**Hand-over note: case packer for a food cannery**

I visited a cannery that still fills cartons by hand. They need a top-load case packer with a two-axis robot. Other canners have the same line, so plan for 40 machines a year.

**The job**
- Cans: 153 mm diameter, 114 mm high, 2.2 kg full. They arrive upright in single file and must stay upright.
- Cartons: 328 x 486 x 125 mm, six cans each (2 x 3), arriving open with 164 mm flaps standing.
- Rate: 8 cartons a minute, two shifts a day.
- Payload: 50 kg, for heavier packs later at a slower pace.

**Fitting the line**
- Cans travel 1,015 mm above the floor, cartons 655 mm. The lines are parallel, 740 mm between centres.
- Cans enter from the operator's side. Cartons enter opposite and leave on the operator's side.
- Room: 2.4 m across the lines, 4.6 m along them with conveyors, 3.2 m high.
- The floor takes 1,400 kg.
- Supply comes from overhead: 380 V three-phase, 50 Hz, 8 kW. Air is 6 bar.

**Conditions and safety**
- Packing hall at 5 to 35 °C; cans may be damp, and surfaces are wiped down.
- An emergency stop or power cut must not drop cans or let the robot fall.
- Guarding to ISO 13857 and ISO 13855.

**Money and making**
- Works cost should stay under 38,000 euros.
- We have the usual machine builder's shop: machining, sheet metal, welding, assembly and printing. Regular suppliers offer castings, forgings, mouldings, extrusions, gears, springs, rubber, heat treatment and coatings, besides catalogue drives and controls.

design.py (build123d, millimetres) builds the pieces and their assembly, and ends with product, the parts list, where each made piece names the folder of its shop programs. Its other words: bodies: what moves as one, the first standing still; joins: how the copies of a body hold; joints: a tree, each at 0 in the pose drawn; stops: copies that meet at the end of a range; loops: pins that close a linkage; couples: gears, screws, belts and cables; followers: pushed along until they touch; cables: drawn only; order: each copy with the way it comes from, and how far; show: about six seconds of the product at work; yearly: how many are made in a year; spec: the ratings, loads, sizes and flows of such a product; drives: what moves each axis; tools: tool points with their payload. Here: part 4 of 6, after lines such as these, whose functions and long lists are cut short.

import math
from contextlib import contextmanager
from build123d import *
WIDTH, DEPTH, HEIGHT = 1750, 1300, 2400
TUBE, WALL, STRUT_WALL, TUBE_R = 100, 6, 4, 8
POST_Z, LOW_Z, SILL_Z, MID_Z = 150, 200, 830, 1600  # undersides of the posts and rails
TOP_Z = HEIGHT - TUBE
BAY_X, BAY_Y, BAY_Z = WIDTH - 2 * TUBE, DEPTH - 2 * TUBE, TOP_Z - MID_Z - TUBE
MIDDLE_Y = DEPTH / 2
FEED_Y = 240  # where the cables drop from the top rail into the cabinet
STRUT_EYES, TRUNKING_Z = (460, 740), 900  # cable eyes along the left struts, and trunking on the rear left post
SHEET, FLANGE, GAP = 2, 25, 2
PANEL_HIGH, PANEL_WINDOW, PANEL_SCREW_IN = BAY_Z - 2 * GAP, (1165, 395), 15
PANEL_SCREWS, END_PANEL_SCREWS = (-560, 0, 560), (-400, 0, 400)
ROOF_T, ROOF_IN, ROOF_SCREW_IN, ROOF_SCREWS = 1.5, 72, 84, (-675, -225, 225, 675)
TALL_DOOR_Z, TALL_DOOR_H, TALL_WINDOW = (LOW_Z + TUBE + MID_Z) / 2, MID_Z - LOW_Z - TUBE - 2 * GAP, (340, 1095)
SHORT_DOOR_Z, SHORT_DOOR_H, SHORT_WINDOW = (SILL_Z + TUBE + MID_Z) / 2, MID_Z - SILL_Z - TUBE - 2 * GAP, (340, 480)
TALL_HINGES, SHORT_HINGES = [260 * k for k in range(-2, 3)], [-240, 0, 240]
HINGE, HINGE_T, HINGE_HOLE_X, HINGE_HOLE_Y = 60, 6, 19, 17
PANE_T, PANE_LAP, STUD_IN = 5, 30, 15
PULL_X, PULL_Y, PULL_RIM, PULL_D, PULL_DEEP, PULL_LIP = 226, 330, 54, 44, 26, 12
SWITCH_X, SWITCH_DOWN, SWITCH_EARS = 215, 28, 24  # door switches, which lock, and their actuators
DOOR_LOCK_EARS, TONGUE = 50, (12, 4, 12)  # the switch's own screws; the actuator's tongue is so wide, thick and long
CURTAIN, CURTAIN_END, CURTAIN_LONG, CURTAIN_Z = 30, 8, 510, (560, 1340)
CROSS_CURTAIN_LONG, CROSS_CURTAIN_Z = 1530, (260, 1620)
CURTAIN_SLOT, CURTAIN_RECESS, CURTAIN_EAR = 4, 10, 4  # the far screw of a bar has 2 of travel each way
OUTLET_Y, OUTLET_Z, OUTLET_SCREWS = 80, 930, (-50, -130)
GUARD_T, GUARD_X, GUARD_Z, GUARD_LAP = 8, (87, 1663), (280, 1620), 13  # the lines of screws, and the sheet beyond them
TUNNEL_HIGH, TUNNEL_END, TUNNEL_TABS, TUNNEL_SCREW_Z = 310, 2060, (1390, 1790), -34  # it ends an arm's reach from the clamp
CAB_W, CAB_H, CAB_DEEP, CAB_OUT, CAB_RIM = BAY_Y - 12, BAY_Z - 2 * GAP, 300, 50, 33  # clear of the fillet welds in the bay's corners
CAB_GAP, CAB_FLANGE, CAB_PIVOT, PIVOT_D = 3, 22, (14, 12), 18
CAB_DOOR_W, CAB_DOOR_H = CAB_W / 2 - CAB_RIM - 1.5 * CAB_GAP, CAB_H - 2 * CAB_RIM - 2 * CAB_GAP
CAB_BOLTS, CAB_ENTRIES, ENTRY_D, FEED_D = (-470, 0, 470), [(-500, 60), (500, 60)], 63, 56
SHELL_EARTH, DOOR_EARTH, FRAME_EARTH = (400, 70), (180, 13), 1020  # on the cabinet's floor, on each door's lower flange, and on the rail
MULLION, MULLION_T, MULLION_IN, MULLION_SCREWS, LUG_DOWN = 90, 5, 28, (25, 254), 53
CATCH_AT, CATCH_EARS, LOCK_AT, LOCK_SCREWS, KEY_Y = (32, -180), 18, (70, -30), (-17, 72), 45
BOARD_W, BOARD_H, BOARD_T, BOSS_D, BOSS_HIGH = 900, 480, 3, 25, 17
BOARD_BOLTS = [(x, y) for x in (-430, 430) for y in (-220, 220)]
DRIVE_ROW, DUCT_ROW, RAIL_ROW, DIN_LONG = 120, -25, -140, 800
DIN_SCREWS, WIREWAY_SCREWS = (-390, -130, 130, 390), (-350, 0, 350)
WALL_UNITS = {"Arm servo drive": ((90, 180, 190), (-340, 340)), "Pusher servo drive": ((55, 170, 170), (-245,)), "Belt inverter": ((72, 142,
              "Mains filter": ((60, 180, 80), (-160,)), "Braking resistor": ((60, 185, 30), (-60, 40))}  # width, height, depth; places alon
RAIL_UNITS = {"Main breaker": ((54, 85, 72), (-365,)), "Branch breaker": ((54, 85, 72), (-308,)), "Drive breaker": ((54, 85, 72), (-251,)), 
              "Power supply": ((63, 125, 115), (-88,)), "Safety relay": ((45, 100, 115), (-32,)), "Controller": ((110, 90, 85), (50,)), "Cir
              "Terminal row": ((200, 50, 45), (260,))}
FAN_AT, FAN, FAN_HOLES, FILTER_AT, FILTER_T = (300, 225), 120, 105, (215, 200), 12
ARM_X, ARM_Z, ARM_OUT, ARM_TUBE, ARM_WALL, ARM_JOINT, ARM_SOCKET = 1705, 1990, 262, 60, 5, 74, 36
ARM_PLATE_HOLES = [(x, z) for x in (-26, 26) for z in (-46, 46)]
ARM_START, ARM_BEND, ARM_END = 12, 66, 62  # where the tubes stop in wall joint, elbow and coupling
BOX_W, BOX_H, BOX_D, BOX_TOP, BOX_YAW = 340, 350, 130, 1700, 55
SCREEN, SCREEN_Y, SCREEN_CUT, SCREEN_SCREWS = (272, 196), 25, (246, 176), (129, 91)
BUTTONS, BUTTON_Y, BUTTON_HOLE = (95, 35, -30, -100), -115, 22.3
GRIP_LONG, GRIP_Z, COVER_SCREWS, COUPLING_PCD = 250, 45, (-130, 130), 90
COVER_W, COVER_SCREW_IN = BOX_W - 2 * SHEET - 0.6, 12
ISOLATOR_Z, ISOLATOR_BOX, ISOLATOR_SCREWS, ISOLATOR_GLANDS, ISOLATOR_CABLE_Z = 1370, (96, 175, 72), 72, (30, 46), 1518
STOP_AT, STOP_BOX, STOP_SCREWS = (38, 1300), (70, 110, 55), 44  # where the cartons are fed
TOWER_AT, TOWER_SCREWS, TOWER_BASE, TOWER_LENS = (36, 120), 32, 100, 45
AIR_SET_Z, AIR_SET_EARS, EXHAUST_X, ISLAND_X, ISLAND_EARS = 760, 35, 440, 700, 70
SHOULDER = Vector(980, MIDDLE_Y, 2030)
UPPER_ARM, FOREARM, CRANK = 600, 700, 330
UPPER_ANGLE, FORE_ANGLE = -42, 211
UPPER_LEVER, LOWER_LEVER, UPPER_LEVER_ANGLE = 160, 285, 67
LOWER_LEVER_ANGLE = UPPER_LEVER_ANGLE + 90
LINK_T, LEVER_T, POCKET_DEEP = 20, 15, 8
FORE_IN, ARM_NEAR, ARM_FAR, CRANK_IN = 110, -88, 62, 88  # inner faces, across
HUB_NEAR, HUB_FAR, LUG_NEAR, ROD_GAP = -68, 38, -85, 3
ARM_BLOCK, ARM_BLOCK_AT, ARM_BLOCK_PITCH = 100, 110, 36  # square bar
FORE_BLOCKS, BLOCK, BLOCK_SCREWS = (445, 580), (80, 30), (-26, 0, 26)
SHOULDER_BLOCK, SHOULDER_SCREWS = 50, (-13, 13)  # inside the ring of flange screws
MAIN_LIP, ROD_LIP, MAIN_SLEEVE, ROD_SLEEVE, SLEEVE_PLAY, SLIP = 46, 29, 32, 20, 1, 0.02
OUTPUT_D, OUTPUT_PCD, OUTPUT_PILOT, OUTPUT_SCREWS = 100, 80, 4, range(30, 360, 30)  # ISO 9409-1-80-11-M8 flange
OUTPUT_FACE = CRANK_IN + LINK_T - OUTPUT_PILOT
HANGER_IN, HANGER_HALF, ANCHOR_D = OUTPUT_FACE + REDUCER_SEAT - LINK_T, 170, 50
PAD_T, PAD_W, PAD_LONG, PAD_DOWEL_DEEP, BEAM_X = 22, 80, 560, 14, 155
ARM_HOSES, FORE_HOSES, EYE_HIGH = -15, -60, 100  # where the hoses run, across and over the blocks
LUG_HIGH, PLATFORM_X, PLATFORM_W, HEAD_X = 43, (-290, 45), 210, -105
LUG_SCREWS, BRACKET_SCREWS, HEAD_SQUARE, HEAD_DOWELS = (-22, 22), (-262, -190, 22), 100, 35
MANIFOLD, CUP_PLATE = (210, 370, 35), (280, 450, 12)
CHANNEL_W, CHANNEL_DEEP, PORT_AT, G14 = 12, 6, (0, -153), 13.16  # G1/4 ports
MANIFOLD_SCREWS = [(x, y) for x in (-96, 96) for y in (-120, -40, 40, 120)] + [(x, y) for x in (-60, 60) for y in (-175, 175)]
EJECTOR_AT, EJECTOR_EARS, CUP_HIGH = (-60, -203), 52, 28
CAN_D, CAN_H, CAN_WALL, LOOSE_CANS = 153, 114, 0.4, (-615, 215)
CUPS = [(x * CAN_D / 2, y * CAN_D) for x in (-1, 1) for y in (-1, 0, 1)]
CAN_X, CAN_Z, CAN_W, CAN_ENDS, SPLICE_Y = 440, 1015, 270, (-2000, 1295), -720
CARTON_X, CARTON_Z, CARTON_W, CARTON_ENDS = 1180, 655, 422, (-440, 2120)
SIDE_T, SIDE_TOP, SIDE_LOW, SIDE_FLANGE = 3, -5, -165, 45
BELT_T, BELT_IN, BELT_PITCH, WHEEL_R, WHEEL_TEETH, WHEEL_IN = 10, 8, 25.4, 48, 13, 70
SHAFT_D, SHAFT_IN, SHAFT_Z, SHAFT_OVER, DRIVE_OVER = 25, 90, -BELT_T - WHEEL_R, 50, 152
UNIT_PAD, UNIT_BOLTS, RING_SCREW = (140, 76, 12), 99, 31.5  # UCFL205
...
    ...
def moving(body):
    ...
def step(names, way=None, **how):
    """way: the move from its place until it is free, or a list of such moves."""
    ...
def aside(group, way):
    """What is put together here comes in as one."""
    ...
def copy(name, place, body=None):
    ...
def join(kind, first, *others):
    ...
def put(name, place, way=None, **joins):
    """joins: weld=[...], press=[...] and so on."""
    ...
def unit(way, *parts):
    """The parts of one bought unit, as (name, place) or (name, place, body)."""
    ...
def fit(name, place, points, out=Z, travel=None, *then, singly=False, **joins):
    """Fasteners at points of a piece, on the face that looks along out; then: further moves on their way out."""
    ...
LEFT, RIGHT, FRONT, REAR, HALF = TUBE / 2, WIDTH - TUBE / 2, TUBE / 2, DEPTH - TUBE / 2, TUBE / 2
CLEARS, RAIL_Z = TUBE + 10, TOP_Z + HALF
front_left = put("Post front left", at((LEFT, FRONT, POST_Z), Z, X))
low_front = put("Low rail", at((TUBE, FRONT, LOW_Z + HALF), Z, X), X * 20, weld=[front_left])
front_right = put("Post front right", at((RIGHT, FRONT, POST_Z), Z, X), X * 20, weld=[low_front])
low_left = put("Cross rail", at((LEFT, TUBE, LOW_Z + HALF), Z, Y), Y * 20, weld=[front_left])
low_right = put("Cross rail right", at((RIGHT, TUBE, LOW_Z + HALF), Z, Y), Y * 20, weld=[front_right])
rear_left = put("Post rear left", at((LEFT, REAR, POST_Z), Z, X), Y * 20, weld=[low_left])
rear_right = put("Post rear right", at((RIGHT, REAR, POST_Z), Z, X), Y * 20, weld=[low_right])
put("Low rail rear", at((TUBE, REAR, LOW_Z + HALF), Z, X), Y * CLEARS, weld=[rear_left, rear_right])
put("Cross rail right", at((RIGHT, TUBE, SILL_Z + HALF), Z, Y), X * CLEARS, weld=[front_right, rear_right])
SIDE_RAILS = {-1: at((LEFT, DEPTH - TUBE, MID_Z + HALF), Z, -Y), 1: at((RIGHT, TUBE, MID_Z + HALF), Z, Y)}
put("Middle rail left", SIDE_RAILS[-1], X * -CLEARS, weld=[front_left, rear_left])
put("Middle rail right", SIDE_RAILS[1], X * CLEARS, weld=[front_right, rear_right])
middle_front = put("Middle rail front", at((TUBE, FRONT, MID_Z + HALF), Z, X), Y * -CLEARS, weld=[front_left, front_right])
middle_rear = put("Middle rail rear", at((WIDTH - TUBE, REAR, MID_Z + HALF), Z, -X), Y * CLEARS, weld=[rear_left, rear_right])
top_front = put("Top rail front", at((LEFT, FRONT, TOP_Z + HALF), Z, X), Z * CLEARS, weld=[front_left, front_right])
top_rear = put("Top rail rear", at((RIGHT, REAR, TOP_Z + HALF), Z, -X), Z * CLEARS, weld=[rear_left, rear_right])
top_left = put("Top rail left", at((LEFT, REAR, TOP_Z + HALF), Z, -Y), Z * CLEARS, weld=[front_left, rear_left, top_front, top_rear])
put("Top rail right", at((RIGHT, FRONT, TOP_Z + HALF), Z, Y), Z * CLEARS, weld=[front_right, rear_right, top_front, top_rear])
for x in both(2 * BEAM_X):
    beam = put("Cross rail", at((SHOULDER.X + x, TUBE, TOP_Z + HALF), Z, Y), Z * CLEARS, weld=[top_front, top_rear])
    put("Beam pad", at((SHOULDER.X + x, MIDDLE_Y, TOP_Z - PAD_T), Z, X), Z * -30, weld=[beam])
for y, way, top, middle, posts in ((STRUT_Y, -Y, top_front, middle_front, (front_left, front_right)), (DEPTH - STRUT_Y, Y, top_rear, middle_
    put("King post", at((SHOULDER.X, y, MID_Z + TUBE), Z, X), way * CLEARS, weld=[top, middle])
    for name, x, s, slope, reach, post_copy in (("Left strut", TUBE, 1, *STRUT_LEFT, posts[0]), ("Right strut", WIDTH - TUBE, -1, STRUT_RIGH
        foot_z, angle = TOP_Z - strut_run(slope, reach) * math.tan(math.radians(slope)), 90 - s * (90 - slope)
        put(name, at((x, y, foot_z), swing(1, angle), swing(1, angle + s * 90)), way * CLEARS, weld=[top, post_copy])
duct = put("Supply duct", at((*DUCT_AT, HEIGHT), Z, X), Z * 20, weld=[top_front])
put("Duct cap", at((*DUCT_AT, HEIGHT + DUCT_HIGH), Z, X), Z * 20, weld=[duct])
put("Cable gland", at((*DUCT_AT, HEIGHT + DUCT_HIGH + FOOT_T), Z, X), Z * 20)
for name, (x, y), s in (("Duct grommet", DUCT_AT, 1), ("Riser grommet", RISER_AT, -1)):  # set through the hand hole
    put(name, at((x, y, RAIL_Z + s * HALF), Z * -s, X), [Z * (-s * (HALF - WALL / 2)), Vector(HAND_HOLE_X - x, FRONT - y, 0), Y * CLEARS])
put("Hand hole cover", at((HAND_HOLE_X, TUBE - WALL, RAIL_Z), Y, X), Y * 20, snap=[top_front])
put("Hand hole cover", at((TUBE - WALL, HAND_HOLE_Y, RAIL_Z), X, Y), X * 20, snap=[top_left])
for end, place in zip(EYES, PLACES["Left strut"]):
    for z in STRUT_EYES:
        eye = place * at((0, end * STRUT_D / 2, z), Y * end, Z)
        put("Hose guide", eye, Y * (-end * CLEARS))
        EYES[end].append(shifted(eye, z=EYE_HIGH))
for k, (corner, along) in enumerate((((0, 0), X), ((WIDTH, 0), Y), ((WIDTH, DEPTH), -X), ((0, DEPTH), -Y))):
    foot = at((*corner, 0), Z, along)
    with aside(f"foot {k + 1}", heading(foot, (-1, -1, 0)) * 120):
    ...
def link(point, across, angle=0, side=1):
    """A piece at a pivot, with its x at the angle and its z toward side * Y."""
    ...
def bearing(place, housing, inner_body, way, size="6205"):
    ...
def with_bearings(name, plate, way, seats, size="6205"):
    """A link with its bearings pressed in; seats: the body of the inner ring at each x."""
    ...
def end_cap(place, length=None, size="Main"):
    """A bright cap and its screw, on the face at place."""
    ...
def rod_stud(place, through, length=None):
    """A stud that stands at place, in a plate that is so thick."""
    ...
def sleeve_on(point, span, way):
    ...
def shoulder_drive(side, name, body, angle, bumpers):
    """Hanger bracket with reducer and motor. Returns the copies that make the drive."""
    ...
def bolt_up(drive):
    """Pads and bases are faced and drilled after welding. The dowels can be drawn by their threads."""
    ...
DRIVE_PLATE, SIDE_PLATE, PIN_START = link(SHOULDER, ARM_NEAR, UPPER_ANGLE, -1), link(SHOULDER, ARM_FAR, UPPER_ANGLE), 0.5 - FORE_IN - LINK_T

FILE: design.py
with aside("arm drive", Z * -300):
    ARM_DRIVE = shoulder_drive(-1, "Arm hanger", "upper arm", UPPER_ANGLE, ARM_BUMPERS)
    put("Rod anchor", link(SHOULDER + UPPER_STEP, -HANGER_IN), Y * (LINK_T + 2))
    end_cap(link(SHOULDER + UPPER_STEP, -HANGER_IN - LINK_T, side=-1))
    with moving("upper arm"):
        with aside("upper arm", Y * 40):
            with_bearings("Upper arm drive plate", DRIVE_PLATE, None, {UPPER_ARM: "forearm"})
            put("Upper arm block", link(SHOULDER + swing(ARM_BLOCK_AT, UPPER_ANGLE), ARM_NEAR, UPPER_ANGLE), Y * 20)
            fit("Countersunk screw M8x35", DRIVE_PLATE, lifted(arm_block_holes(-1), LINK_T))
            put("Shoulder block", link(SHOULDER, ARM_NEAR, UPPER_ANGLE), Y * 20)
            fit("Countersunk screw M8x35", DRIVE_PLATE, [(x, 0, LINK_T - OUTPUT_PILOT) for x in SHOULDER_SCREWS])
        fit("Cap screw M8x20", DRIVE_PLATE, lifted(OUTPUT_HOLES, 8.5), -Z, 32)
    with moving("forearm"):
        put("Main pin", link(ELBOW, PIN_START), Y * 50)
        sleeve_on(ELBOW, PIN_SLEEVES["elbow"][1], Y * 230)
    with moving("rocker"), aside("rocker", Y * 230):
        hub = put("Rocker hub", link(ELBOW, HUB_NEAR, UPPER_LEVER_ANGLE))
        bearing(link(ELBOW, PIN_BEARINGS["elbow"][1]), hub, "forearm", -Y)
        with moving("forearm"):
            sleeve_on(ELBOW, PIN_SLEEVES["elbow"][2], Y * 100)
        bearing(link(ELBOW, PIN_BEARINGS["elbow"][2]), hub, "forearm", Y)
        for name, face, side, angle, length in (("Upper lever", HUB_NEAR, 1, UPPER_LEVER_ANGLE, UPPER_LEVER), ("Lower lever", HUB_FAR, -1, LOWER_LEVER_ANGLE, LOWER_LEVER)):
            lever = link(ELBOW, face - side * LEVER_T, angle, side)
            put(name, lever, Y * (-side * 20))
            fit("Countersunk screw M8x30", lever, lifted(HUB_HOLES, 0), -Z)
            rod_stud(shifted(lever, length, 0, LEVER_T), LEVER_T)
    with moving("forearm"):
        sleeve_on(ELBOW, PIN_SLEEVES["elbow"][3], Y * 100)
    with moving("upper arm"):
        with_bearings("Upper arm side plate", SIDE_PLATE, Y * 80, {UPPER_ARM: "forearm"})
        fit("Countersunk screw M8x35", SIDE_PLATE, lifted(arm_block_holes(1) + [(x, 0) for x in SHOULDER_SCREWS], LINK_T))
bolt_up(ARM_DRIVE)

CRANK_PLATE = link(SHOULDER, CRANK_IN, FORE_ANGLE)
with aside("crank drive", Z * -300):
    CRANK_DRIVE = shoulder_drive(1, "Crank hanger", "crank", FORE_ANGLE, CRANK_BUMPERS)
    with moving("crank"):
        with aside("crank", Y * -40):
            put("Crank", CRANK_PLATE)
            put("Crank stud", link(CRANK_PIN, CRANK_IN, side=-1), Y * -20)
            end_cap(link(CRANK_PIN, OUTPUT_FACE))
        fit("Cap screw M8x20", CRANK_PLATE, lifted(OUTPUT_HOLES, 8.5), -Z, 32)
bolt_up(CRANK_DRIVE)

TIE_PLATE = link(CRANK_PIN, ARM_FAR, UPPER_ANGLE)
with moving("tie rod"):
    with_bearings("Tie rod", TIE_PLATE, Y * -25, {0: "crank", UPPER_ARM: "forearm"})
with moving("crank"):
    sleeve_on(CRANK_PIN, (ARM_FAR - 1, ARM_FAR - 1 + MAIN_TAIL), Y * -10)
    end_cap(link(CRANK_PIN, ARM_FAR - 1, side=-1))

LUG_PLATE, BRACKET_PLATE = link(WRIST, LUG_NEAR, 0, -1), link(WRIST, HUB_FAR, 180)
PLATFORM = at(WRIST - Z * (LUG_HIGH + LINK_T), Z, X)
with moving("forearm"):
    sleeve_on(ELBOW, PIN_SLEEVES["elbow"][0], Y * -30)
    sleeve_on(ELBOW, PIN_SLEEVES["elbow"][4], Y * 50)
    put("Main pin", link(TIE_PIN, PIN_START), Y * -220)
    sleeve_on(TIE_PIN, PIN_SLEEVES["tie"][0], Y * -200)
    sleeve_on(TIE_PIN, PIN_SLEEVES["tie"][1], Y * 50)
    FORE_PLATES = [link(ELBOW, side * FORE_IN, FORE_ANGLE, side) for side in (-1, 1)]
    with aside("near forearm plate", Y * -260):
        put("Forearm plate", FORE_PLATES[0])
        for s in FORE_BLOCKS:
            put("Forearm block", link(ELBOW + swing(s, FORE_ANGLE), -FORE_IN, FORE_ANGLE), Y * 20)
        fit("Countersunk screw M8x30", FORE_PLATES[0], lifted(block_holes(FORE_BLOCKS), LINK_T - POCKET_DEEP))
    with aside("platform", Y * 260):
        put("Main pin", link(WRIST, PIN_START))
        sleeve_on(WRIST, PIN_SLEEVES["wrist"][1], Y * 230)
        with moving("platform"):
            with_bearings("Wrist lug", LUG_PLATE, Y * -60, {0: "forearm"})
            with_bearings("Level bracket", BRACKET_PLATE, Y * 100, {0: "forearm"})
            put("Platform", PLATFORM, Z * -20)
            fit("Cap screw M8x25", PLATFORM, lifted(PLATFORM_SCREWS, 8.5), -Z, 36)
            rod_stud(link(WRIST + LOWER_STEP, HUB_FAR, side=-1), LINK_T, length=25)
        sleeve_on(WRIST, PIN_SLEEVES["wrist"][0], Y * -30)
        sleeve_on(WRIST, PIN_SLEEVES["wrist"][2], Y * 80)
    put("Forearm plate", FORE_PLATES[1], Y * 25)
    fit("Countersunk screw M8x30", FORE_PLATES[1], lifted(block_holes(FORE_BLOCKS), LINK_T - POCKET_DEEP))
    for plate in FORE_PLATES:
        for x in (0, CRANK, FOREARM):
            end_cap(shifted(plate, x, 0, LINK_T))

UPPER_ROD, LOWER_ROD = link(SHOULDER + UPPER_STEP, HUB_NEAR + ROD_GAP + LINK_T, UPPER_ANGLE, -1), link(ELBOW + LOWER_STEP, HUB_FAR - ROD_GAP - LINK_T, FORE_ANGLE)
for name, plate, ends in (("Upper level rod", UPPER_ROD, {0: "frame", UPPER_ARM: "rocker"}), ("Lower level rod", LOWER_ROD, {0: "rocker", FOREARM: "platform"})):
    with moving(name.lower()):
        with_bearings(name, plate, Y * 25 if plate is UPPER_ROD else [Y * -25, swing(FOREARM, FORE_ANGLE)], ends, "3202")
    for x, body in ends.items():
        with moving(body):
            put("Rod sleeve", shifted(plate, x, 0, -1), heading(plate, -Z) * 10)
            end_cap(plate * at((x, 0, -1), -Z, X), size="Rod")

put("Hose guide", at((SHOULDER.X - BEAM_X, MIDDLE_Y + ARM_HOSES, TOP_Z - PAD_T), -Z, X), Z * -20)
for body, pivot, angle, side, blocks, deep, across in (("upper arm", SHOULDER, UPPER_ANGLE, 90, [ARM_BLOCK_AT], ARM_BLOCK, ARM_HOSES),
                                                       ("forearm", ELBOW, FORE_ANGLE, -90, FORE_BLOCKS, BLOCK[1], FORE_HOSES)):
    with moving(body):
        for s in blocks:
            put("Hose guide", at(pivot + swing(s, angle) + swing(deep / 2, angle + side) + Y * across, swing(1, angle + side), swing(1, angle)), swing(60, angle + side))

MANIFOLD_AT = shifted(PLATFORM, HEAD_X, 0, -MANIFOLD[2])
HEAD = shifted(MANIFOLD_AT, z=-CUP_PLATE[2])
EJECTOR = shifted(HEAD, *EJECTOR_AT, CUP_PLATE[2])
EJECTOR_PORTS = [shifted(EJECTOR, x, 0, 22) for x in (8, 30)]
with moving("platform"):
    with aside("head", Z * -30):
        manifold = put("Manifold", MANIFOLD_AT)
        put("Head seal", MANIFOLD_AT, Z * -10)
        put("Cup plate", HEAD, Z * -20)
        fit("Cap screw M6x40", MANIFOLD_AT, lifted(MANIFOLD_SCREWS, MANIFOLD[2] - 6.5), Z, 50)
        fit("Dowel 8x30", MANIFOLD_AT, [(x, 0, MANIFOLD[2] - 11.5) for x in both(2 * HEAD_DOWELS)], Z, 15, press=manifold)
        put("Push-in elbow", MANIFOLD_AT * at((*PORT_AT, MANIFOLD[2]), Z, -Y), Z * 12)
        unit(Z * 20, ("Ejector", EJECTOR), *[("Ejector port", port) for port in EJECTOR_PORTS])
        fit("Cap screw M5x12", EJECTOR, [(x, 0, 4) for x in both(2 * EJECTOR_EARS)])
        for x, y in CUPS:
            unit(Z * -12, ("Cup fitting", shifted(HEAD, x, y)), ("Suction cup", shifted(HEAD, x, y)))
    fit("Cap screw M10x35", PLATFORM, [(HEAD_X + x, y, LINK_T) for x, y in HEAD_HOLES])


# ---------------------------------------------------------------- stands

def lying(start, way):
    return at(start, way, Z)


def shoe_bolts(xs):
    for y in RAIL_STANDS:
        points = [(x + dx, y) for x in xs for dx in both(2 * SHOE_BOLTS)]
        fit("Large washer", Location(), lifted(points, SHOE_Z), Z, 10)
        fit("Bolt M6x16", Location(), lifted(points, SHOE_Z + LARGE_WASHER[2]))


LEGS_X = [CAN_X + x for x in both(2 * LEG_X)]
with aside("can stand", [Z * 10, Y * -1400]):
    spine = put("Stand spine", at((CAN_X, FLOOR_STANDS[0] - LEG / 2, CROSS_Z + (LEG + SPINE) / 2), Y, X))
    legs, low_rungs = {}, []
    for y in FLOOR_STANDS + RAIL_STANDS:
        on_floor = y in FLOOR_STANDS
        if y == RAIL_STANDS[1]:
            ties = [put("Stand tie", lying((x, RAIL_STANDS[0] + LEG / 2, TIE_Z), Y), Y * 20, weld=[legs[x, RAIL_STANDS[0]]]) for x in LEGS_X]
        with aside(f"stand at {y:g}", Y * 60 if y == RAIL_STANDS[1] else [Z * -5, Y * -(y - FLOOR_STANDS[0] + 100)] if y == FLOOR_STANDS[0] else [Z * -5, Y * (RAIL_STANDS[0] - y + 100)]):
            seat_copy = put("Can seat", at((CAN_X, y, CAN_SEAT_Z), Z, X))
            for x in LEGS_X:
                legs[x, y] = put("Floor leg" if on_floor else "Rail leg", at((x, y, LEG_LOW if on_floor else SHOE_Z), Z, X), Z * -20, weld=[seat_copy])
                end = put("Leg end" if on_floor else "Stand shoe", at((x, y, (LEG_LOW if on_floor else SHOE_Z) - PLATE_T), Z, X), Z * -20, weld=[legs[x, y]])
                if on_floor:
                    fit("Nut M16", Location(), [(x, y, LEG_LOW - PLATE_T)], -Z, 20, weld=end)
            rungs = [put("Stand rung", lying((LEGS_X[0] + LEG / 2, y, z), X), Y * 50, weld=[legs[x, y] for x in LEGS_X]) for z in [CROSS_Z] + [LOW_CROSS_Z] * on_floor]
        if y == RAIL_STANDS[1]:
            JOINS += [[tie, legs[x, y], "weld"] for tie, x in zip(ties, LEGS_X)]
        else:
            join("weld", spine, rungs[0])
        low_rungs += rungs[1:]
    put("Low tie", lying((CAN_X, FLOOR_STANDS[0] + LEG / 2, LOW_CROSS_Z), Y), Z * -50, weld=low_rungs)
    for x, y in [(x, y) for x in LEGS_X for y in FLOOR_STANDS]:
        with aside(f"levelling foot at {x:g}, {y:g}", Z * -70):
            put("Levelling foot", at((x, y, 0), Z, X))
            put("Nut M16", at((x, y, LEG_LOW - PLATE_T - 2 * HEXAGON[16][2]), Z, X), Z * 80)  # lock nut
shoe_bolts(LEGS_X)

for y in RAIL_STANDS:
    with aside(f"portal at {y:g}", Z * 20):
        beam = put("Portal beam", at((CARTON_X - PORTAL_X, y, CARTON_SEAT_Z - LEG / 2), X, -Z))
        put("Carton seat", at((CARTON_X, y, CARTON_SEAT_Z), Z, X), Z * 20, weld=[beam])
        for s in (-1, 1):
            leg = put("Portal leg", at((CARTON_X + s * PORTAL_X, y, SHOE_Z), Z, X * -s), Z * -50, weld=[beam])
            put("Stand shoe", at((CARTON_X + s * PORTAL_X, y, SHOE_Z - PLATE_T), Z, X), Z * -20, weld=[leg])
shoe_bolts(SHOES_X[2:])


# ---------------------------------------------------------------- conveyors

def conveyor(name, x, z, width, sides, nuts, strip, spacers, beds, shafts, driven, motor_side, stands, way, ties=None):
    """sides: the side plates on the left and on the right, with their ends; ties: the spacers behind each side's brackets. Returns what its joints need."""
    key, inner = name.lower(), width / 2 - SIDE_T
    face = {s: at((x + s * width / 2, 0, z), X * s, Y * s) for s in (-1, 1)}  # x along the side, y up, z outward
    axles = {y: at((x, y, z + SHAFT_Z), X * -motor_side, Z) for y in shafts}
    bodies = {y: f"{key} {'drive' if y == driven else 'idler'}" for y in shafts}
    post_y, wheels = driven + math.copysign(TORQUE_ARM, sum(shafts) / 2 - driven), {}

    def on_side(s, points, out=0):
        return [(s * y, height, out) for y, height in points]

    def side_wall(s):
        with aside(f"{key} side {s}", X * (s * (width + 10 if ties else 180))):
            place, plates = at((x + s * width / 2, 0, z), Z, X), []
            for plate, ends in sides[s].items():
                if plates:
                    put("Splice plate", shifted(face[s], s * SPLICE_Y), X * (s * 20))
                plates.append(put(plate, place, X * (-s * 50) if plates else None))
                fit("Clinch nut M6", place, between(ends, nuts[-s], -s * SIDE_T), X * -s, 10, press=plates[-1])
                fit("Clinch nut M6", place, flange_nuts(-s, ends, stands, SIDE_LOW + SIDE_T), Z, 10, press=plates[-1])
            if len(plates) > 1:
                fit("Bolt M6x10", face[s], on_side(s, [(SPLICE_Y + y, height) for y, height in SPLICE_HOLES], SIDE_T))
            for y, plate in zip(shafts, (plates[0], plates[-1])):
                put("Bearing pad", shifted(face[s], s * y, SHAFT_Z), X * (s * 20), weld=[plate])
            screws = strip_screws(*strip)
            put(f"{name} wear strip", at((x + s * inner, (screws[0] + screws[-1]) / 2, z), Z, X * -s), X * (-s * 30))
            fit("Bolt M6x20", face[s], on_side(s, [(y, STRIP_Z) for y in screws]))
            if s == motor_side:
                put("Torque post", shifted(face[s], s * post_y, SHAFT_Z), X * (s * 20))
                fit("Bolt M8x16", face[s], on_side(s, [(post_y, SHAFT_Z)], -SIDE_T), -Z)
            if ties:  # their other ends take the upper bolts of the brackets opposite
                fit(f"{name} spacer", face[s], on_side(s, ties[-s], -SIDE_T), -Z, 60)
                fit("Bolt M8x16", face[s], on_side(s, ties[-s]))

    with aside(f"{key} conveyor", way):
        side_wall(-1)
        fit(f"{name} spacer", at((x - inner, 0, z), X, Z), [(height, -y, 0) for y in spacers for height in SPACER_Z], Z, 60)
        fit("Bolt M8x16", face[-1], on_side(-1, [(y, height) for y in spacers for height in SPACER_Z]))
        fit(f"{name} return roller", Location(), [(x - inner + 0.5, y, z + SPACER_Z[1]) for y in spacers], X, width)
        for dx in beds:
            bed = at((x + dx, 0, z - BELT_T - BED_CAP[1]), Z, X)
            put(f"{name} bed bar", bed, Z * 30)
            fit("Countersunk screw M6x25", bed, [(0, y, 0) for y in spacers])
            put(f"{name} bed cap", bed, Z * 30)
            fit("Countersunk screw M6x16", bed, [(0, spacers[0] - BED_OVER / 2, BED_CAP[1])])
        for y, axle in axles.items():
            with moving(bodies[y]), aside(bodies[y], X * 180):
                put(f"{name} {'drive' if y == driven else 'idler'} shaft", axle)
                for along in key_places(width, False):
                    put("Shaft key", shifted(axle, z=along), Z * 10)
                    wheels[y] = put("Sprocket", shifted(axle, z=along), heading(axle, Z) * math.copysign(290, along))
                    fit("Set screw M6x12", axle, [(-12 - (SHAFT_D - SLIP) / 2, 0, along + 15)], -X, 16)
        side_wall(1)
        fit("Bolt M8x16", face[1], on_side(1, [(y, height) for y in spacers for height in SPACER_Z]))
        for y in shafts:
            for s in (-1, 1):
                pad = shifted(face[s], s * y, SHAFT_Z, UNIT_PAD[2])
                unit(X * (s * 160), ("Flange bearing housing", pad), ("Flange bearing ring", pad, bodies[y]))
                with moving(bodies[y]):
                    fit("Set screw M5x5", pad, [(0, 5 + (SHAFT_D - SLIP) / 2, RING_SCREW)], Y, 10)
                fit("Washer M12", pad, [(dx, 0, 14) for dx in both(UNIT_BOLTS)], Z, 20)
                fit("Bolt M12x30", pad, [(dx, 0, 14 + WASHER[12][2]) for dx in both(UNIT_BOLTS)])
        belt_copy = copy(f"{name} belt", at((x, sum(shafts) / 2, z), Z, X))
        step([belt_copy], in_place="wound")  # laid round the sprockets, shortened by whole links and closed with a hinge rod
        gear = shifted(axles[driven], z=key_places(width, True)[-1])
        with moving(bodies[driven]):
            put("Shaft key", gear, Z * 10)
        with aside(f"{key} gear motor", X * (motor_side * 110)):
            by = unit(None, ("Gear motor", gear), ("Gear output", gear, bodies[driven]))
            put("Torque arm", shifted(gear, z=GEAR_W / 2), X * (-motor_side * 10))
            fit("Button screw M8x16", gear, lifted(GEAR_HOLES, GEAR_W / 2 + TORQUE_T))
        fit("Bolt M8x16", gear, [(0, TORQUE_ARM, GEAR_W / 2)], -Z)
    for y in stands:
        under = at((x, y, z + SIDE_LOW - PLATE_T), Z, X)
        fit("Large washer", under, lifted(seat_holes(width), 0), -Z, 70, X * -60)
        fit("Cap screw M6x16", under, lifted(seat_holes(width), -LARGE_WASHER[2]), -Z, 70, X * -60)
    return {"face": face, "gear": gear, "by": by, "belt": belt_copy, "wheels": wheels, "bodies": bodies, "axles": axles, "driven": driven}


def guide(name, x, z, width, lane, s, posts, ends, screw, turned_over=False):
    """One adjustable side guide; s: -1 on the left. The strip slides onto its rail, and one screw keeps it there."""
    back = lane + s * (GUIDE_T + BACK_T - 3)
    stands = [at((x + s * (width / 2 + POST_FLAT), y, z), Z, X * -s) for y in posts]
    with aside(f"{name.lower()} {s}", Z * 250):
        put(f"{name} rail", at((lane + s * (GUIDE_T + BACK_T / 2), 0, z + GUIDE_Z), Z * s, X * s))
        fit("Guide rod", Location(), [(back, y, z + GUIDE_Z) for y in posts], X * s, 20)
        fit("Countersunk screw M6x30", Location(), [(lane + s * (GUIDE_T - DOVETAIL[2]), y, z + GUIDE_Z) for y in posts], X * -s)
        put(name, at((lane, 0, z + GUIDE_Z), -Z if turned_over else Z, -X if turned_over else X), Y * (ends[0] - ends[1] - 10))
        fit("Countersunk screw M6x16", Location(), [(lane, screw, z + GUIDE_Z)], X * -s)
        for stand in stands:
            put("Guide post", stand, X * (s * ROD_LONG))
            fit("Star knob", stand, [(0, 0, GUIDE_Z + ROD_D / 2 + KNOB_STUD)], Z, 25)
    for stand in stands:
        fit("Cap screw M6x20", stand, [(-POST_SEAT, 0, height) for height in POST_SCREWS], -X, 70)


CANS = conveyor("Can", CAN_X, CAN_Z, CAN_W, {s: {f"Infeed side {hand}": INFEED_ENDS, f"Station side {hand}": STATION_ENDS} for s, hand in ((-1, "left"), (1, "right"))},
                CAN_NUTS, CAN_STRIP, CAN_SPACERS, CAN_BEDS, CAN_SHAFTS, CAN_SHAFTS[1], -1, FLOOR_STANDS + RAIL_STANDS, [Z * 10, Y * 3400], BRACKET_TIES)
CARTONS = conveyor("Carton", CARTON_X, CARTON_Z, CARTON_W, {-1: {"Carton side left": CARTON_ENDS}, 1: {"Carton side right": CARTON_ENDS}},
                   CARTON_NUTS, CARTON_STRIP, CARTON_SPACERS, CARTON_BEDS, CARTON_SHAFTS, CARTON_SHAFTS[0], 1, RAIL_STANDS, [Z * 10, Y * -2300])
fit("Bolt M6x10", CANS["face"][-1], [(-y, z, 0) for y, z in SPARE_POST])
guide("Near guide", CAN_X, CAN_Z, CAN_W, CAN_LANE[0], -1, NEAR_POSTS, CAN_GUIDE_ENDS, CAN_GUIDE_SCREW)
guide("Far guide", CAN_X, CAN_Z, CAN_W, CAN_LANE[1], 1, FAR_POSTS, CAN_GUIDE_ENDS, CAN_GUIDE_SCREW)
for s in (-1, 1):
    guide("Carton guide", CARTON_X, CARTON_Z, CARTON_W, CARTON_X + s * CARTON_LANE, s, CARTON_POSTS, CARTON_GUIDE_ENDS, CARTON_GUIDE_SCREW, s > 0)


# ---------------------------------------------------------------- table, end stop, fence, pusher, carton holder, gate and clamp

def bracket_at(s, y):
    return at((CAN_X + s * CAN_W / 2, y, CAN_Z + BRACKET_TOP), Y * -s, X * s)


def bracket_bolts(place):
    fit("Bolt M6x12", place, [(BRACKET_T, -BRACKET_HEEL, BRACKET_HOLE)], X)
    fit("Bolt M8x20", place, [(BRACKET_T, -BRACKET_TIE, BRACKET_HOLE)], X)


def photo_sensor(place):
    put("Photo sensor", place, heading(place, Z) * 10)
    fit("Cap screw M4x8", place, [(x, 0, 4) for x in both(2 * SENSOR_EARS)])
    return place


def side_sensor(point, s):
    """A sensor on its plate, which stands on a conveyor's side at point; s: -1 on the left."""
    plate = at(Vector(point) + X * (s * BRACKET_T), X * -s, Z)
    with aside(f"sensor at {point[1]:g}", X * (s * 20)):
        put("Queue plate", plate)
        sensor = photo_sensor(plate * at((QUEUE_EYE, 0, 0), -Z, X))
    fit("Bolt M6x12", plate, [(x, 0, 0) for x in QUEUE_SCREWS], -Z)
    return sensor


def can(point, way):
    return unit(way, ("Can", at(point, Z, X)), ("Can lid", at(point, Z, X)))


with moving("platform"):
    for x, y in CUPS:
        can(spot(HEAD, (x, y, -CUP_HIGH - CAN_H)), [X * 15, Z * -250])
with aside("table", X * 30):
    table = put("Collating table", at((TABLE_X[0], MIDDLE_Y, CAN_Z + BRACKET_TOP), Z, X))
    for y in TABLE_BRACKETS:
        put("Side bracket", bracket_at(1, y), Z * -20, weld=[table])
for y in TABLE_BRACKETS:
    bracket_bolts(bracket_at(1, y))

END_STOP = at((CAN_X, END_STOP_Y, CAN_Z), Y, -X)
FENCE_BASE = at((SLIDE_X, END_STOP_Y + END_STOP_T + SLIDE[0] / 2, CAN_Z + SLIDE_Z), Z, Y)
with aside("end stop", [Z * 100, Y * 550]):
    put("End stop", END_STOP)
    ROW_SENSOR = photo_sensor(shifted(END_STOP, -SENSOR_AT[0], SENSOR_AT[1], END_STOP_T))
    FENCE_PARTS = unit(Y * 20, ("Fence cylinder", FENCE_BASE), ("Fence slide", FENCE_BASE, "fence"))
    fit("Countersunk screw M5x16", END_STOP, lifted(SLIDE_HOLES, 0), -Z)
    with moving("fence"):
        fence = at((SLIDE_X + SLIDE[1] / 2, FENCE_BASE.position.Y, CAN_Z), X, Y)
        put("Row fence", fence, Z * 160)
        fit("Cap screw M6x16", fence, [(x, SLIDE_Z + z, FENCE_T) for x, z in FENCE_SCREWS])
for s in (-1, 1):
    fit("Bolt M6x12", END_STOP, [(s * (CAN_W / 2 + END_STOP_T), z, y) for y, z in END_STOP_SCREWS], X * s)
QUEUE_SENSOR = side_sensor((CAN_X + CAN_W / 2, QUEUE_Y, CAN_Z), 1)

for y in PUSHER_BRACKETS:
    with aside(f"pusher bracket at {y:g}", X * -20):
        bracket = put("Side bracket", bracket_at(-1, y))
        fit("Clinch nut M6", bracket_at(-1, y), [(x, -BRACKET_T, BRACKET_HOLE) for x in BRACKET_TOP_HOLES], -Y, 10, press=bracket)
    bracket_bolts(bracket_at(-1, y))
PUSHER = at((0, PUSHER_Y, PUSHER_Z), Z, X)
PUSHER_PLUGS = [at((PUSHER_REAR + x, PUSHER_MOTOR_Y - 40, PUSHER_Z + z), -Y, X) for x, z in ((145, 14), (170, -14))]
PUSHER_PARTS = unit(Z * 100, ("Pusher body", PUSHER), ("Pusher rod", PUSHER, "pusher"), ("Pusher belt housing", PUSHER), ("Pusher motor", PUSHER), *[("Pusher plug", p) for p in PUSHER_PLUGS])
fit("Cap screw M6x20", PUSHER, lifted(PUSHER_SCREWS, PUSHER_BED + 10), Z, 130)
with moving("pusher"):
    blade = put("Pusher blade", shifted(PUSHER, BLADE_BACK), Z * 100)
    fit("Countersunk screw M6x20", PUSHER, [(BLADE_BACK + BLADE_T, y, z) for y, z in BLADE_SCREWS], X)

LIFT_BACK, LIFT_BASE = at((WIDTH - TUBE, LIFT_Y, LIFT_PLATE_Z), -X, -Y), at(LIFT_AT, Z, X)

LIFT_RAIL = shifted(LIFT_BACK, LIFT_Y - RAIL_AT[0], RAIL_AT[1] - LIFT_PLATE_Z, LIFT_PLATE[2])
with aside("lift plate", X * -20):
    put("Lift plate", LIFT_BACK)
    put("Lift rail", LIFT_RAIL, X * -20)
    fit("Cap screw M5x16", LIFT_RAIL, [(0, y, RAIL[2] - 8.5) for y in RAIL_SCREWS], Z, 30)
    with moving("holder"):
        for z in CARRIAGE_Z:
            put("Lift slide", shifted(LIFT_RAIL, y=z - RAIL_AT[1]), Z * (RAIL_AT[1] + RAIL[1] / 2 + CARRIAGE[1] - z))
fit("Washer M8", LIFT_BACK, [(x, y, LIFT_PLATE[2]) for x, y in LIFT_PLATE_BOLTS if y > 0], Z, 10)
fit("Bolt M8x20", LIFT_BACK, [(x, y, LIFT_PLATE[2] + WASHER[8][2]) for x, y in LIFT_PLATE_BOLTS if y > 0])
with aside("lift cylinder", X * -30):
    put("Lift foot", at((WIDTH - TUBE - LIFT_PLATE[2], LIFT_Y, LIFT_AT[2]), Z, X))
    LIFT_PARTS = unit(Z * 20, ("Lift cylinder", LIFT_BASE), ("Lift rod", LIFT_BASE, "holder"))
    fit("Cap screw M6x20", LIFT_BASE, lifted(LIFT_HOLES, -PLATE_T), -Z)
fit("Bolt M8x25", LIFT_BACK, [(x, y, LIFT_PLATE[2] + PLATE_T) for x, y in LIFT_PLATE_BOLTS if y < 0])
with moving("holder"):
    put("Rod nut", shifted(LIFT_BASE, z=ROD_SHOULDER), Z * 30)
    lug, saddle = shifted(LIFT_BASE, z=ROD_SHOULDER + THIN_NUT[1]), at((HOLDER_POST[0] + LEG / 2, 0, 0), X, Y)
    with aside("holder", [Z * 110, Y * -1000]):
        half_x, half_y = ((size - HOLDER_TUBE[0]) / 2 for size in HOLDER)
        tubes, members = [], (("Holder end", -1, -1, X, 1), ("Holder side", 1, -1, Y, 0), ("Holder end", 1, 1, -X, 1), ("Holder side", -1, 1, -Y, 0))
        starts = [at((CARTON_X + sx * half_x, MIDDLE_Y + sy * half_y, HOLDER_Z + HOLDER_TUBE[1] / 2), Z, along) for _, sx, sy, along, _ in members]
        for (name, *_), start in zip(members, starts):
            tubes.append(put(name, start, Z * 70 if tubes else None, weld=tubes[-1:] + tubes[:len(tubes) == 3]))
        for (*_, k), start, member in zip(members, starts, tubes):
            put(("Side flap guide", "End flap guide")[k], shifted(start, (half_y, half_x)[k], -HOLDER_TUBE[0] / 2, -HOLDER_TUBE[1] / 2), Z * -30, weld=[member])
        cheeks = [put("Holder cheek", at((CARTON_X + HOLDER[0] / 2, HOLDER_POST[1] + y, HOLDER_TOP), -Y, X), Z * 40, weld=[tubes[1]]) for y in (-LEG / 2, LEG / 2 + CHEEK_T)]
        upright = put("Holder post", at((*HOLDER_POST, SADDLE_Z[0]), Z, X), X * 50, weld=cheeks)
        saddle_copy = put("Holder saddle", saddle, X * 20, weld=[upright])
        put("Holder foot", lug, Y * 80, weld=[upright, saddle_copy])
        put("Tube plug", at((*HOLDER_POST, HOLDER_TOP - PLUG_T), Z, X), Z * 20, press=[upright])
    fit("Cap screw M5x12", saddle, lifted(SADDLE_HOLES, 0), -Z)
    put("Rod nut", shifted(lug, z=SADDLE_T), Z * 20)

GATE_PLATE = at((CARTON_X - CARTON_W / 2 - BRACKET_T, GATE_Y, CARTON_Z), X, Y)
GATE = shifted(GATE_PLATE, y=GATE_Z)
with aside("gate", X * -110):
    put("Gate plate", GATE_PLATE)
    GATE_PARTS = unit(X * -100, ("Gate cylinder", GATE), ("Gate rod", GATE, "gate"))
    put("Gate nut", shifted(GATE, z=BRACKET_T), X * 100)
    CARTON_SENSOR = photo_sensor(GATE * at((GATE_EYE, 0, 0), -Z, X))
fit("Bolt M6x12", GATE_PLATE, lifted(GATE_SCREWS, 0), -Z)
FLAPS = {"right flap": (X, 0), "left flap": (-X, 0), "front flap": (-Y, 1), "rear flap": (Y, 1)}  # outward; 0 at the sides and 1 at the ends
CREASES = {name: at(out * (CARTON[k] / 2) + Z * CARTON[2], Z, out) for name, (out, k) in FLAPS.items()}
STATION, WAITING = (at((CARTON_X + dx, y, CARTON_Z), Z, X) for dx, y in ((0, MIDDLE_Y), (CARTON_LANE - CARTON[0] / 2, WAITING_Y + CARTON[1] / 2)))
for place in (STATION, WAITING):
    carton, *_ = unit(Y * (CARTON_ENDS[1] + CARTON[1] - place.position.Y), ("Carton", place),
                      *[(("Side flap", "End flap")[k], place * CREASES[name], name if place is STATION else None) for name, (_, k) in FLAPS.items()])
    join("rests", carton, CARTONS["belt"])
CLAMP_PLATE = at((CARTON_X - CARTON_W / 2 - BRACKET_T - CLAMP_OUT, CLAMP_Y, CARTON_Z), X, Y)
CLAMP = shifted(CLAMP_PLATE, y=GATE_Z)
with aside("clamp", X * -110):
    put("Clamp plate", CLAMP_PLATE)
    CLAMP_PARTS = unit(X * -100, ("Gate cylinder", CLAMP), ("Gate rod", CLAMP, "clamp"))
    put("Gate nut", shifted(CLAMP, z=BRACKET_T), X * 100)
    with moving("clamp"):
        put("Clamp pad", CLAMP, X * 20, press=CLAMP_PARTS[1:])
fit("Bolt M6x12", CLAMP_PLATE, lifted(CLAMP_SCREWS, CLAMP_OUT), -Z, 14, Y * -60)
CLAMP_SENSOR = side_sensor((CARTON_X - CARTON_W / 2, CLAMP_EYE_Y, CARTON_Z), -1)


# ---------------------------------------------------------------- control cabinet

def earth_stud(place, sheet):
    """A stud in the sheet whose outer face is at place, with its lug on a spot left bare. Returns where the wire starts."""
    fit("Clinch stud M5x12", place, [(0, 0, 0)], Z, -15, press=sheet)
    put("Earth lug", shifted(place, z=SHEET), heading(place, Z) * 15)
    fit("Toothed washer", place, [(0, 0, SHEET + TERMINAL_T)], Z, 12)
    fit("Nut M5", place, [(0, 0, SHEET + TERMINAL_T + TOOTHED[2])], Z, 12)
    return shifted(place, 25, 0, SHEET + 3.5)


def shims(place, xs, z, travel):
    """Above and below a panel or the cabinet, at each screw; they are pushed in from outside."""
    step([copy("Bay shim", place * at((x, s * PANEL_HIGH / 2, z), Y * s, X * -s)) for s in (-1, 1) for x in xs], heading(place, -Z) * travel)


PANEL_Z = MID_Z + TUBE + BAY_Z / 2
CABINET = at((-CAB_OUT, MIDDLE_Y, PANEL_Z), X, Y)
BOARD, CAB_INSIDE = shifted(CABINET, z=CAB_DEEP - SHEET - BOSS_HIGH - BOARD_T), CAB_H / 2 - SHEET
with aside("cabinet", X * -CAB_DEEP):
    shell = put("Cabinet shell", CABINET)
    fit("Plate boss", CABINET, lifted(BOARD_BOLTS, CAB_DEEP - SHEET), -Z, 20, weld=shell)
    for s in (-1, 1):
        put("Mullion lug", CABINET * at((0, 0, MULLION_IN + MULLION_T), Z, X * s), X * -40, weld=[shell])
        fit("Pivot post", CABINET, [(x, s * CAB_INSIDE, CAB_PIVOT[1]) for x in both(2 * CAB_PIVOT_X)], Y * -s, 20, weld=shell)
    EARTHS = {"frame": earth_stud(CABINET * at((SHELL_EARTH[0], -CAB_H / 2, SHELL_EARTH[1]), Y, -X), shell)}
    ends = {s: CABINET * at((s * (CAB_W - SHEET) / 2 + SHEET / 2, 0, SHEET), -X, Z) for s in (-1, 1)}
    walls = [put("Cabinet end", end, Y * (s * 20), weld=[shell]) for s, end in ends.items()]
    front = put("Cabinet front", CABINET, X * -20, weld=[shell] + walls)
    for s, end in ends.items():
        outlet = end * at((*FILTER_AT, SHEET * (s > 0)), Z * s, X)
        put("Outlet filter", outlet, [Y * (-s * 150), X * -CAB_DEEP])
        fit("Button screw M4x20", outlet, lifted(FAN_SCREWS, -SHEET), -Z)
        fit("Nut M4", outlet, lifted(FAN_SCREWS, FILTER_T), Z, 150, X * -CAB_DEEP)
shims(CABINET, CAB_BOLTS, CAB_OUT + HALF, CAB_OUT + CLEARS)
for s in (-1, 1):
    fit("Button screw M6x10", CABINET, [(x, s * CAB_INSIDE, CAB_OUT + HALF) for x in CAB_BOLTS], Y * -s, 80)
for x, y in CAB_ENTRIES:
    put("Entry plate", shifted(CABINET, x, y, CAB_DEEP - SHEET), X * 10, snap=[shell])
fit("Feed grommet", CABINET, [(FEED_Y - MIDDLE_Y, CAB_H / 2 + GAP + WALL, CAB_OUT + HALF)], -Y, 60)
FAN_PLACE = CABINET * at((FAN_AT[0], -CAB_INSIDE, FAN_AT[1]), Y, X)
put("Filter fan", FAN_PLACE, Z * 40)
fit("Cap screw M4x30", FAN_PLACE, lifted(FAN_SCREWS, 25))
fit("Nut M4", FAN_PLACE, lifted(FAN_SCREWS, -SHEET), -Z, 10)
FRAME_TERMINAL = at((TUBE, FRAME_EARTH, MID_Z + HALF), X, Y)
put("Earth lug", FRAME_TERMINAL, X * 10)
fit("Toothed washer", FRAME_TERMINAL, [(0, 0, TERMINAL_T)], Z, 10)
fit("Button screw M5x8", FRAME_TERMINAL, [(0, 0, TERMINAL_T + TOOTHED[2])])
with aside("mounting plate", X * -CAB_DEEP):
    plate = put("Mounting plate", BOARD)
    fit("Clinch nut M5", BOARD, lifted(BOARD_NUTS, BOARD_T), Z, 10, press=plate)
    put("Wireway", shifted(BOARD, y=DUCT_ROW), X * -10)
    fit("Button screw M5x8", BOARD, [(x, DUCT_ROW, -2) for x in WIREWAY_SCREWS], -Z, 70)
    rail = put("Mounting rail", shifted(BOARD, y=RAIL_ROW), X * -10)
    fit("Button screw M5x8", BOARD, [(x, RAIL_ROW, -1) for x in DIN_SCREWS], -Z, 20)
    for name, (_, places) in RAIL_UNITS.items():
        for x in places:
            put(name, shifted(BOARD, x, RAIL_ROW), X * -20, snap=[rail])
    for name, (_, places) in WALL_UNITS.items():
        for x in places:
            put(name, shifted(BOARD, x, DRIVE_ROW), X * -220)
        fit("Button screw M5x8", BOARD, lifted(unit_ears(name), -3), -Z)
fit("Cap screw M8x16", BOARD, lifted(BOARD_BOLTS, 0), -Z)
MULLION_AT = shifted(CABINET, z=MULLION_IN)
with aside("mullion", X * -40):
    put("Cabinet mullion", MULLION_AT)
    for s in (-1, 1):
        put("Cabinet catch", MULLION_AT * at((s * CATCH_AT[0], CATCH_AT[1], 0), -Z, X), X * -10)
    fit("Cap screw M4x8", MULLION_AT, lifted(CATCH_HOLES, -4), -Z)
fit("Button screw M5x10", MULLION_AT, lifted(MULLION_HOLES, 0), -Z)
put("Door seal", CABINET, X * -20, glue=[front])

LOCK = shifted(CABINET, *LOCK_AT)
for s, name in ((-1, "Cabinet door"), (1, "Cabinet lock door")):
    with moving(name.lower()), aside(name.lower(), X * -60):
        leaf = shifted(CABINET, s * (CAB_DOOR_W + CAB_GAP) / 2)
        sheet = put(name, leaf)
        EARTHS[name.lower()] = earth_stud(leaf * at((s * DOOR_EARTH[0], -CAB_DOOR_H / 2, DOOR_EARTH[1]), Y, X * s), sheet)
        if s < 0:
            put("Lap seal", shifted(leaf, CAB_DOOR_W / 2, 0, LAP_Z), X * -30, glue=[sheet])
        else:
            unit(X * -40, ("Lock plate", LOCK), ("Lock handle", LOCK, "lock"))
            fit("Button screw M4x8", LOCK, [(0, y, SHEET) for y in LOCK_SCREWS])
            with moving("lock"):
                put("Lock cam", shifted(LOCK, z=LOCK_REACH), X * 10)
                fit("Button screw M5x10", LOCK, [(0, 0, LOCK_REACH + 3)])
    put("Nylon washer M6", CABINET * at((s * CAB_PIVOT_X, CAB_POST - CAB_INSIDE, CAB_PIVOT[1]), Y, X), [X * 30, Z * 80, Y * (-s * 60)])
    for up in (-1, 1):
        fit("Pivot screw", CABINET, [(s * CAB_PIVOT_X, up * CAB_H / 2, CAB_PIVOT[1])], Y * up, 45)


# ---------------------------------------------------------------- operator box, isolator and signal tower

WALL_JOINT = at((ARM_X, 0, ARM_Z), -Y, X)
BOX_IN = Vector(*polar(1, BOX_YAW))
BOX = at(Vector(ARM_X, -ARM_OUT, BOX_TOP - BOX_H / 2) - BOX_IN * (BOX_D / 2), BOX_IN, Z.cross(BOX_IN))
FACE, COUPLING = shifted(BOX, z=SHEET), at((ARM_X, -ARM_OUT, BOX_TOP), Z, X)
put("Post grommet", shifted(WALL_JOINT, z=-WALL), Y * -20)
put("Arm wall joint", WALL_JOINT, Y * -20)
fit("Cap screw M6x16", WALL_JOINT, lifted(ARM_PLATE_HOLES, 10))
for name, place, length, way, socket, socket_at in (("Arm boom", shifted(WALL_JOINT, z=ARM_START), ARM_TUBES[0], -Y, "Arm elbow", at((ARM_X, -ARM_OUT, ARM_Z), Z, X)),
                                                    ("Arm drop", shifted(COUPLING, z=ARM_END), ARM_TUBES[1], -Z, "Arm coupling", COUPLING)):
    put(name, place, way * 40)
    put(socket, socket_at, way * 40)
    fit("Button screw M5x12", place, [(ARM_JOINT / 2, 0, z) for z in (ARM_SOCKET / 2, length - ARM_SOCKET / 2)], X)
with aside("operator box", Z * -20):
    box = put("Operator box", BOX)
    fit("Clinch nut M5", BOX, [(x, BOX_H / 2 - SHEET, BOX_D / 2 + z) for x, z in COUPLING_HOLES], -Y, 10, press=box)
    fit("Clinch stud M5x12", BOX, lifted(FACE_STUD_AT, 0), Z, -15, press=box)
    for s in (-1, 1):
        put("Box grip", BOX * at((s * BOX_W / 2, 0, GRIP_Z), X * s, Z), heading(BOX, X) * (s * 20))
        fit("Button screw M6x12", BOX, [(s * (BOX_W / 2 - SHEET), y, GRIP_Z) for y in both(GRIP_LONG)], X * -s)
    with aside("face plate", BOX_IN * (BOX_D + 40)):
        put("Face plate", FACE)
        join("glue", *unit(BOX_IN * -40, ("Touch panel", shifted(FACE, y=SCREEN_Y)), ("Touch glass", shifted(FACE, y=SCREEN_Y))))
        fit("Button screw M4x8", FACE, [(x, SCREEN_Y + y, SHEET) for x, y in SCREEN_HOLES])
        for x, name in zip(BUTTONS, ("Mushroom", "Stop cap", "Start cap", "Reset cap")):
            button = shifted(FACE, x, BUTTON_Y)
            barrel, _ = unit(BOX_IN * -25, ("Button barrel", button), (name, button))
            put("Button nut", button, BOX_IN * 20)
            put("Contact block", button, BOX_IN * 10, snap=[barrel])
    fit("Nut M5", FACE, lifted(FACE_STUD_AT, SHEET), Z, 14)
    with aside("operator cover", BOX_IN * 25):
        COVER = BOX * at((0, 0, BOX_D), -Z, X)
        cover = put("Operator cover", COVER)
        for s in (-1, 1):
            fit("Clinch nut M4", COVER, [(s * (COVER_W / 2 - SHEET), y, COVER_SCREW_IN) for y in COVER_SCREWS], X * -s, 10, press=cover)
    for s in (-1, 1):
        fit("Button screw M4x8", BOX, [(s * BOX_W / 2, y, BOX_D - COVER_SCREW_IN) for y in COVER_SCREWS], X * s)
fit("Cap screw M5x12", COUPLING, lifted(COUPLING_SCREWS, 6), singly=True)

ISOLATOR = at((WIDTH - TUBE, FRONT, ISOLATOR_Z), -X, -Y)
fit("Post grommet", ISOLATOR, [(x, ISOLATOR_CABLE_Z - ISOLATOR_Z, -WALL) for x in both(ISOLATOR_GLANDS[0])], Z, 20)
unit(X * -20, ("Isolator box", ISOLATOR), *[(name, shifted(ISOLATOR, z=ISOLATOR_BOX[2])) for name in ("Isolator plate", "Isolator knob")])
fit("Cap screw M5x12", ISOLATOR, [(0, y, 6) for y in both(2 * ISOLATOR_SCREWS)], Z, ISOLATOR_BOX[2] + 10)
TOWER = at((*TOWER_AT, HEIGHT), Z, X)
put("Post grommet", shifted(TOWER, z=-WALL), Z * 20)
unit(Z * 20, ("Tower base", TOWER), ("Tower lens", shifted(TOWER, z=TOWER_BASE)))
fit("Cap screw M5x12", TOWER, [(0, y, 5) for y in both(2 * TOWER_SCREWS)])
EXHAUST, ISLAND = (at((x, DEPTH - TUBE, LOW_Z + HALF), -Y, X) for x in (EXHAUST_X, ISLAND_X))
for name, place, ears, thick in (("Exhaust valve", EXHAUST, AIR_SET_EARS, 4), ("Valve island", ISLAND, ISLAND_EARS, 6)):
    put(name, place, Y * -20)
    fit("Cap screw M5x12", place, [(x, 0, thick) for x in both(2 * ears)])
TRUNKING = at((TUBE, REAR, TRUNKING_Z), -X, Z)
put("Wireway", TRUNKING, X * 10)
fit("Button screw M5x8", TRUNKING, [(x, 0, -2) for x in WIREWAY_SCREWS], -Z, 70)


# ---------------------------------------------------------------- panels, roof, guards and doors

def studded(name, place, sheet, points, thick, centre=(0, 0)):
    """A piece on clinch studs, on the inside of the sheet at place."""
    fit("Clinch stud M5x15", place, lifted(points, 0), Z, -20, press=sheet)
    label = put(name, shifted(place, *centre, SHEET), heading(place, Z) * 30)
    fit("Nut M5", place, lifted(points, SHEET + thick), Z, 10)
    return label


for side, name, place, screws in (("front", "Window panel", at((WIDTH / 2, 0, PANEL_Z), Y, -X), PANEL_SCREWS), ("rear", "Window panel", at((WIDTH / 2, DEPTH, PANEL_Z), -Y, X), PANEL_SCREWS),
                                  ("end", "End panel", at((WIDTH, MIDDLE_Y, PANEL_Z), -X, -Y), END_PANEL_SCREWS)):
    with aside(f"{side} panel", heading(place, -Z) * 40):
        sheet = put(name, place)
        if name == "Window panel":
            studded("Panel pane", place, sheet, pane_studs(PANEL_WINDOW), PANE_T)
    shims(place, screws, PANEL_SCREW_IN, 30)
    for s in (-1, 1):
        fit("Button screw M5x10", place, [(x, s * (PANEL_HIGH / 2 - SHEET), PANEL_SCREW_IN) for x in screws], Y * -s, 60, heading(place, Z) * 150, True)
ROOF = at((WIDTH / 2, MIDDLE_Y, HEIGHT), Z, X)
put("Roof", ROOF, Z * 20)
fit("Button screw M5x10", ROOF, lifted(ROOF_HOLES, ROOF_T))
GUARD, TUNNEL = at((0, DEPTH + GUARD_T, 0), -Y, X), at((CARTON_X, 0, CARTON_Z + TUNNEL_HIGH), Z, X)
put("Rear guard", GUARD, X * -300)
put("Rear guard right", GUARD, X * 300)
fit("Button screw M5x16", GUARD, lifted(GUARD_HOLES, 0), -Z)
put("Carton tunnel", TUNNEL, Z * 400)
for s in (-1, 1):
    fit("Bolt M6x10", TUNNEL, [(s * (CARTON_W / 2 + SHEET), y, TUNNEL_SCREW_Z - TUNNEL_HIGH) for y in TUNNEL_TABS], X * s)
fit("Button screw M5x16", GUARD, lifted(TUNNEL_TIE_HOLES, -SHEET), -Z)
fit("Nut M5", GUARD, lifted(TUNNEL_TIE_HOLES, GUARD_T), Z, 10)

AIR_SET, STOP = at((LEFT, DEPTH, AIR_SET_Z), Y, -X), at((STOP_AT[0], DEPTH, STOP_AT[1]), Y, -X)
put("Air set", AIR_SET, Y * 20)
fit("Cap screw M5x12", AIR_SET, [(x, 0, 4) for x in both(2 * AIR_SET_EARS)])
fit("Post grommet", STOP, [(0, 0, -WALL)], Z, 20)
fit("Post grommet", STOP, [(0, 0, WALL - TUBE)], -Z, 20)
unit(Y * 20, ("Stop box", STOP), ("Stop disc", shifted(STOP, z=STOP_BOX[2])), ("Stop head", shifted(STOP, z=STOP_BOX[2])))
fit("Cap screw M5x12", STOP, [(0, y, 6) for y in both(2 * STOP_SCREWS)], Z, STOP_BOX[2] + 10)


def curtain(name, place, length=CURTAIN_LONG, way=None):
    put(name, place, way or heading(place, Z) * 20)
    fit("Cap screw M5x12", place, [(0, y, CURTAIN_EAR) for y in curtain_screws(length)], Z, CURTAIN + 12)
    return place


OUTLET_STRIP, OUTLET_WAY = at((CAN_X + CAN_W / 2, OUTLET_Y, OUTLET_Z), X, Y), [X * 260, Z * 150]
put("Curtain strip", OUTLET_STRIP, OUTLET_WAY)
fit("Countersunk screw M6x16", OUTLET_STRIP, [(0, CAN_Z + z - OUTLET_Z, PLATE_T) for z in OUTLET_SCREWS], Z, CLEARS)
OUTLET_BARS = curtain("Curtain sender", shifted(OUTLET_STRIP, z=PLATE_T), way=OUTLET_WAY), curtain("Curtain receiver", at((WIDTH - TUBE, OUTLET_Y, OUTLET_Z), -X, -Y))
SENDERS, RECEIVERS = ([curtain(name, at((x, TUBE, z), Y, -X)) for z in CURTAIN_Z] for name, x in (("Curtain sender", LEFT), ("Curtain receiver", RIGHT)))
CROSS_BARS = [curtain(name, at((WIDTH / 2, TUBE, z), Y, Z), CROSS_CURTAIN_LONG, [Y * CLEARS, Z * -CLEARS]) for name, z in zip(("Cross sender", "Cross receiver"), CROSS_CURTAIN_Z)]
SILL_PANE = at((WIDTH, MIDDLE_Y, LIFT_PLATE_Z), X, Y)
put("Sill pane", SILL_PANE, X * 20)
fit("Button screw M5x16", SILL_PANE, lifted(SILL_PANE_HOLES, GUARD_T))

DOORS = {}
for body, side, end, name, pane_name in (("near left door", -1, -1, "Near door", "Near pane"), ("far left door", -1, 1, "Far door", "Far pane"),
                                         ("near right door", 1, -1, "Near short door", "Short pane"), ("far right door", 1, 1, "Far short door", "Short pane")):
    x, (z, hinges, opening, pull_y) = (side + 1) * WIDTH / 2, (TALL_DOOR_Z, TALL_HINGES, TALL_WINDOW, PULL_Y) if side < 0 else (SHORT_DOOR_Z, SHORT_HINGES, SHORT_WINDOW, 0)
    place, hand = at((x, MIDDLE_Y + end * BAY_Y / 4, z), X * -side, Y * -side), side * end
    switch = shifted(SIDE_RAILS[side], BAY_Y / 2 + side * end * (BAY_Y / 4 - SWITCH_X), -8, -HALF)
    switch_copy = put("Door switch", switch, Z * -20)
    fit("Button screw M5x12", switch, [(dx, 0, -5) for dx in both(2 * DOOR_LOCK_EARS)], -Z)
    knuckles = [at((x, MIDDLE_Y + end * BAY_Y / 2, z + dz), X * side, Y * -end) for dz in hinges]
    with moving(body), aside(body, X * (side * 260)):
        sheet = put(name, place)
        fit("Clinch nut M5", place, lifted(hinge_holes(hand, hinges), SHEET), Z, 10, press=sheet)
        studded(pane_name, place, sheet, pane_studs(opening), PANE_T)
        top = MID_Z - SWITCH_DOWN - z
        actuator = studded("Door actuator", place, sheet, actuator_studs(hand, top), 5, (hand * SWITCH_X, top))
        pull = place * at((hand * PULL_X, pull_y, 0), Z, X)
        put("Door pull", pull, X * (side * 30))
        put("Pull nut", pull, X * (-side * 30))
        for knuckle in knuckles:
            leaves = unit(X * (side * 10), ("Hinge fixed leaf", knuckle, "frame"), ("Hinge moving leaf", knuckle))
            fit("Countersunk screw M5x12", knuckle, [(HINGE_HOLE_X, y, HINGE_T) for y in both(2 * HINGE_HOLE_Y)])
    for knuckle in knuckles:
        fit("Countersunk screw M5x12", knuckle, [(-HINGE_HOLE_X, y, HINGE_T) for y in both(2 * HINGE_HOLE_Y)])
    DOORS[body] = {"at": spot(knuckles[0], (0, 0, HINGE_T)), "axis": Z * (side * end), "shut": [switch_copy, actuator], "open": leaves, "switch": switch}
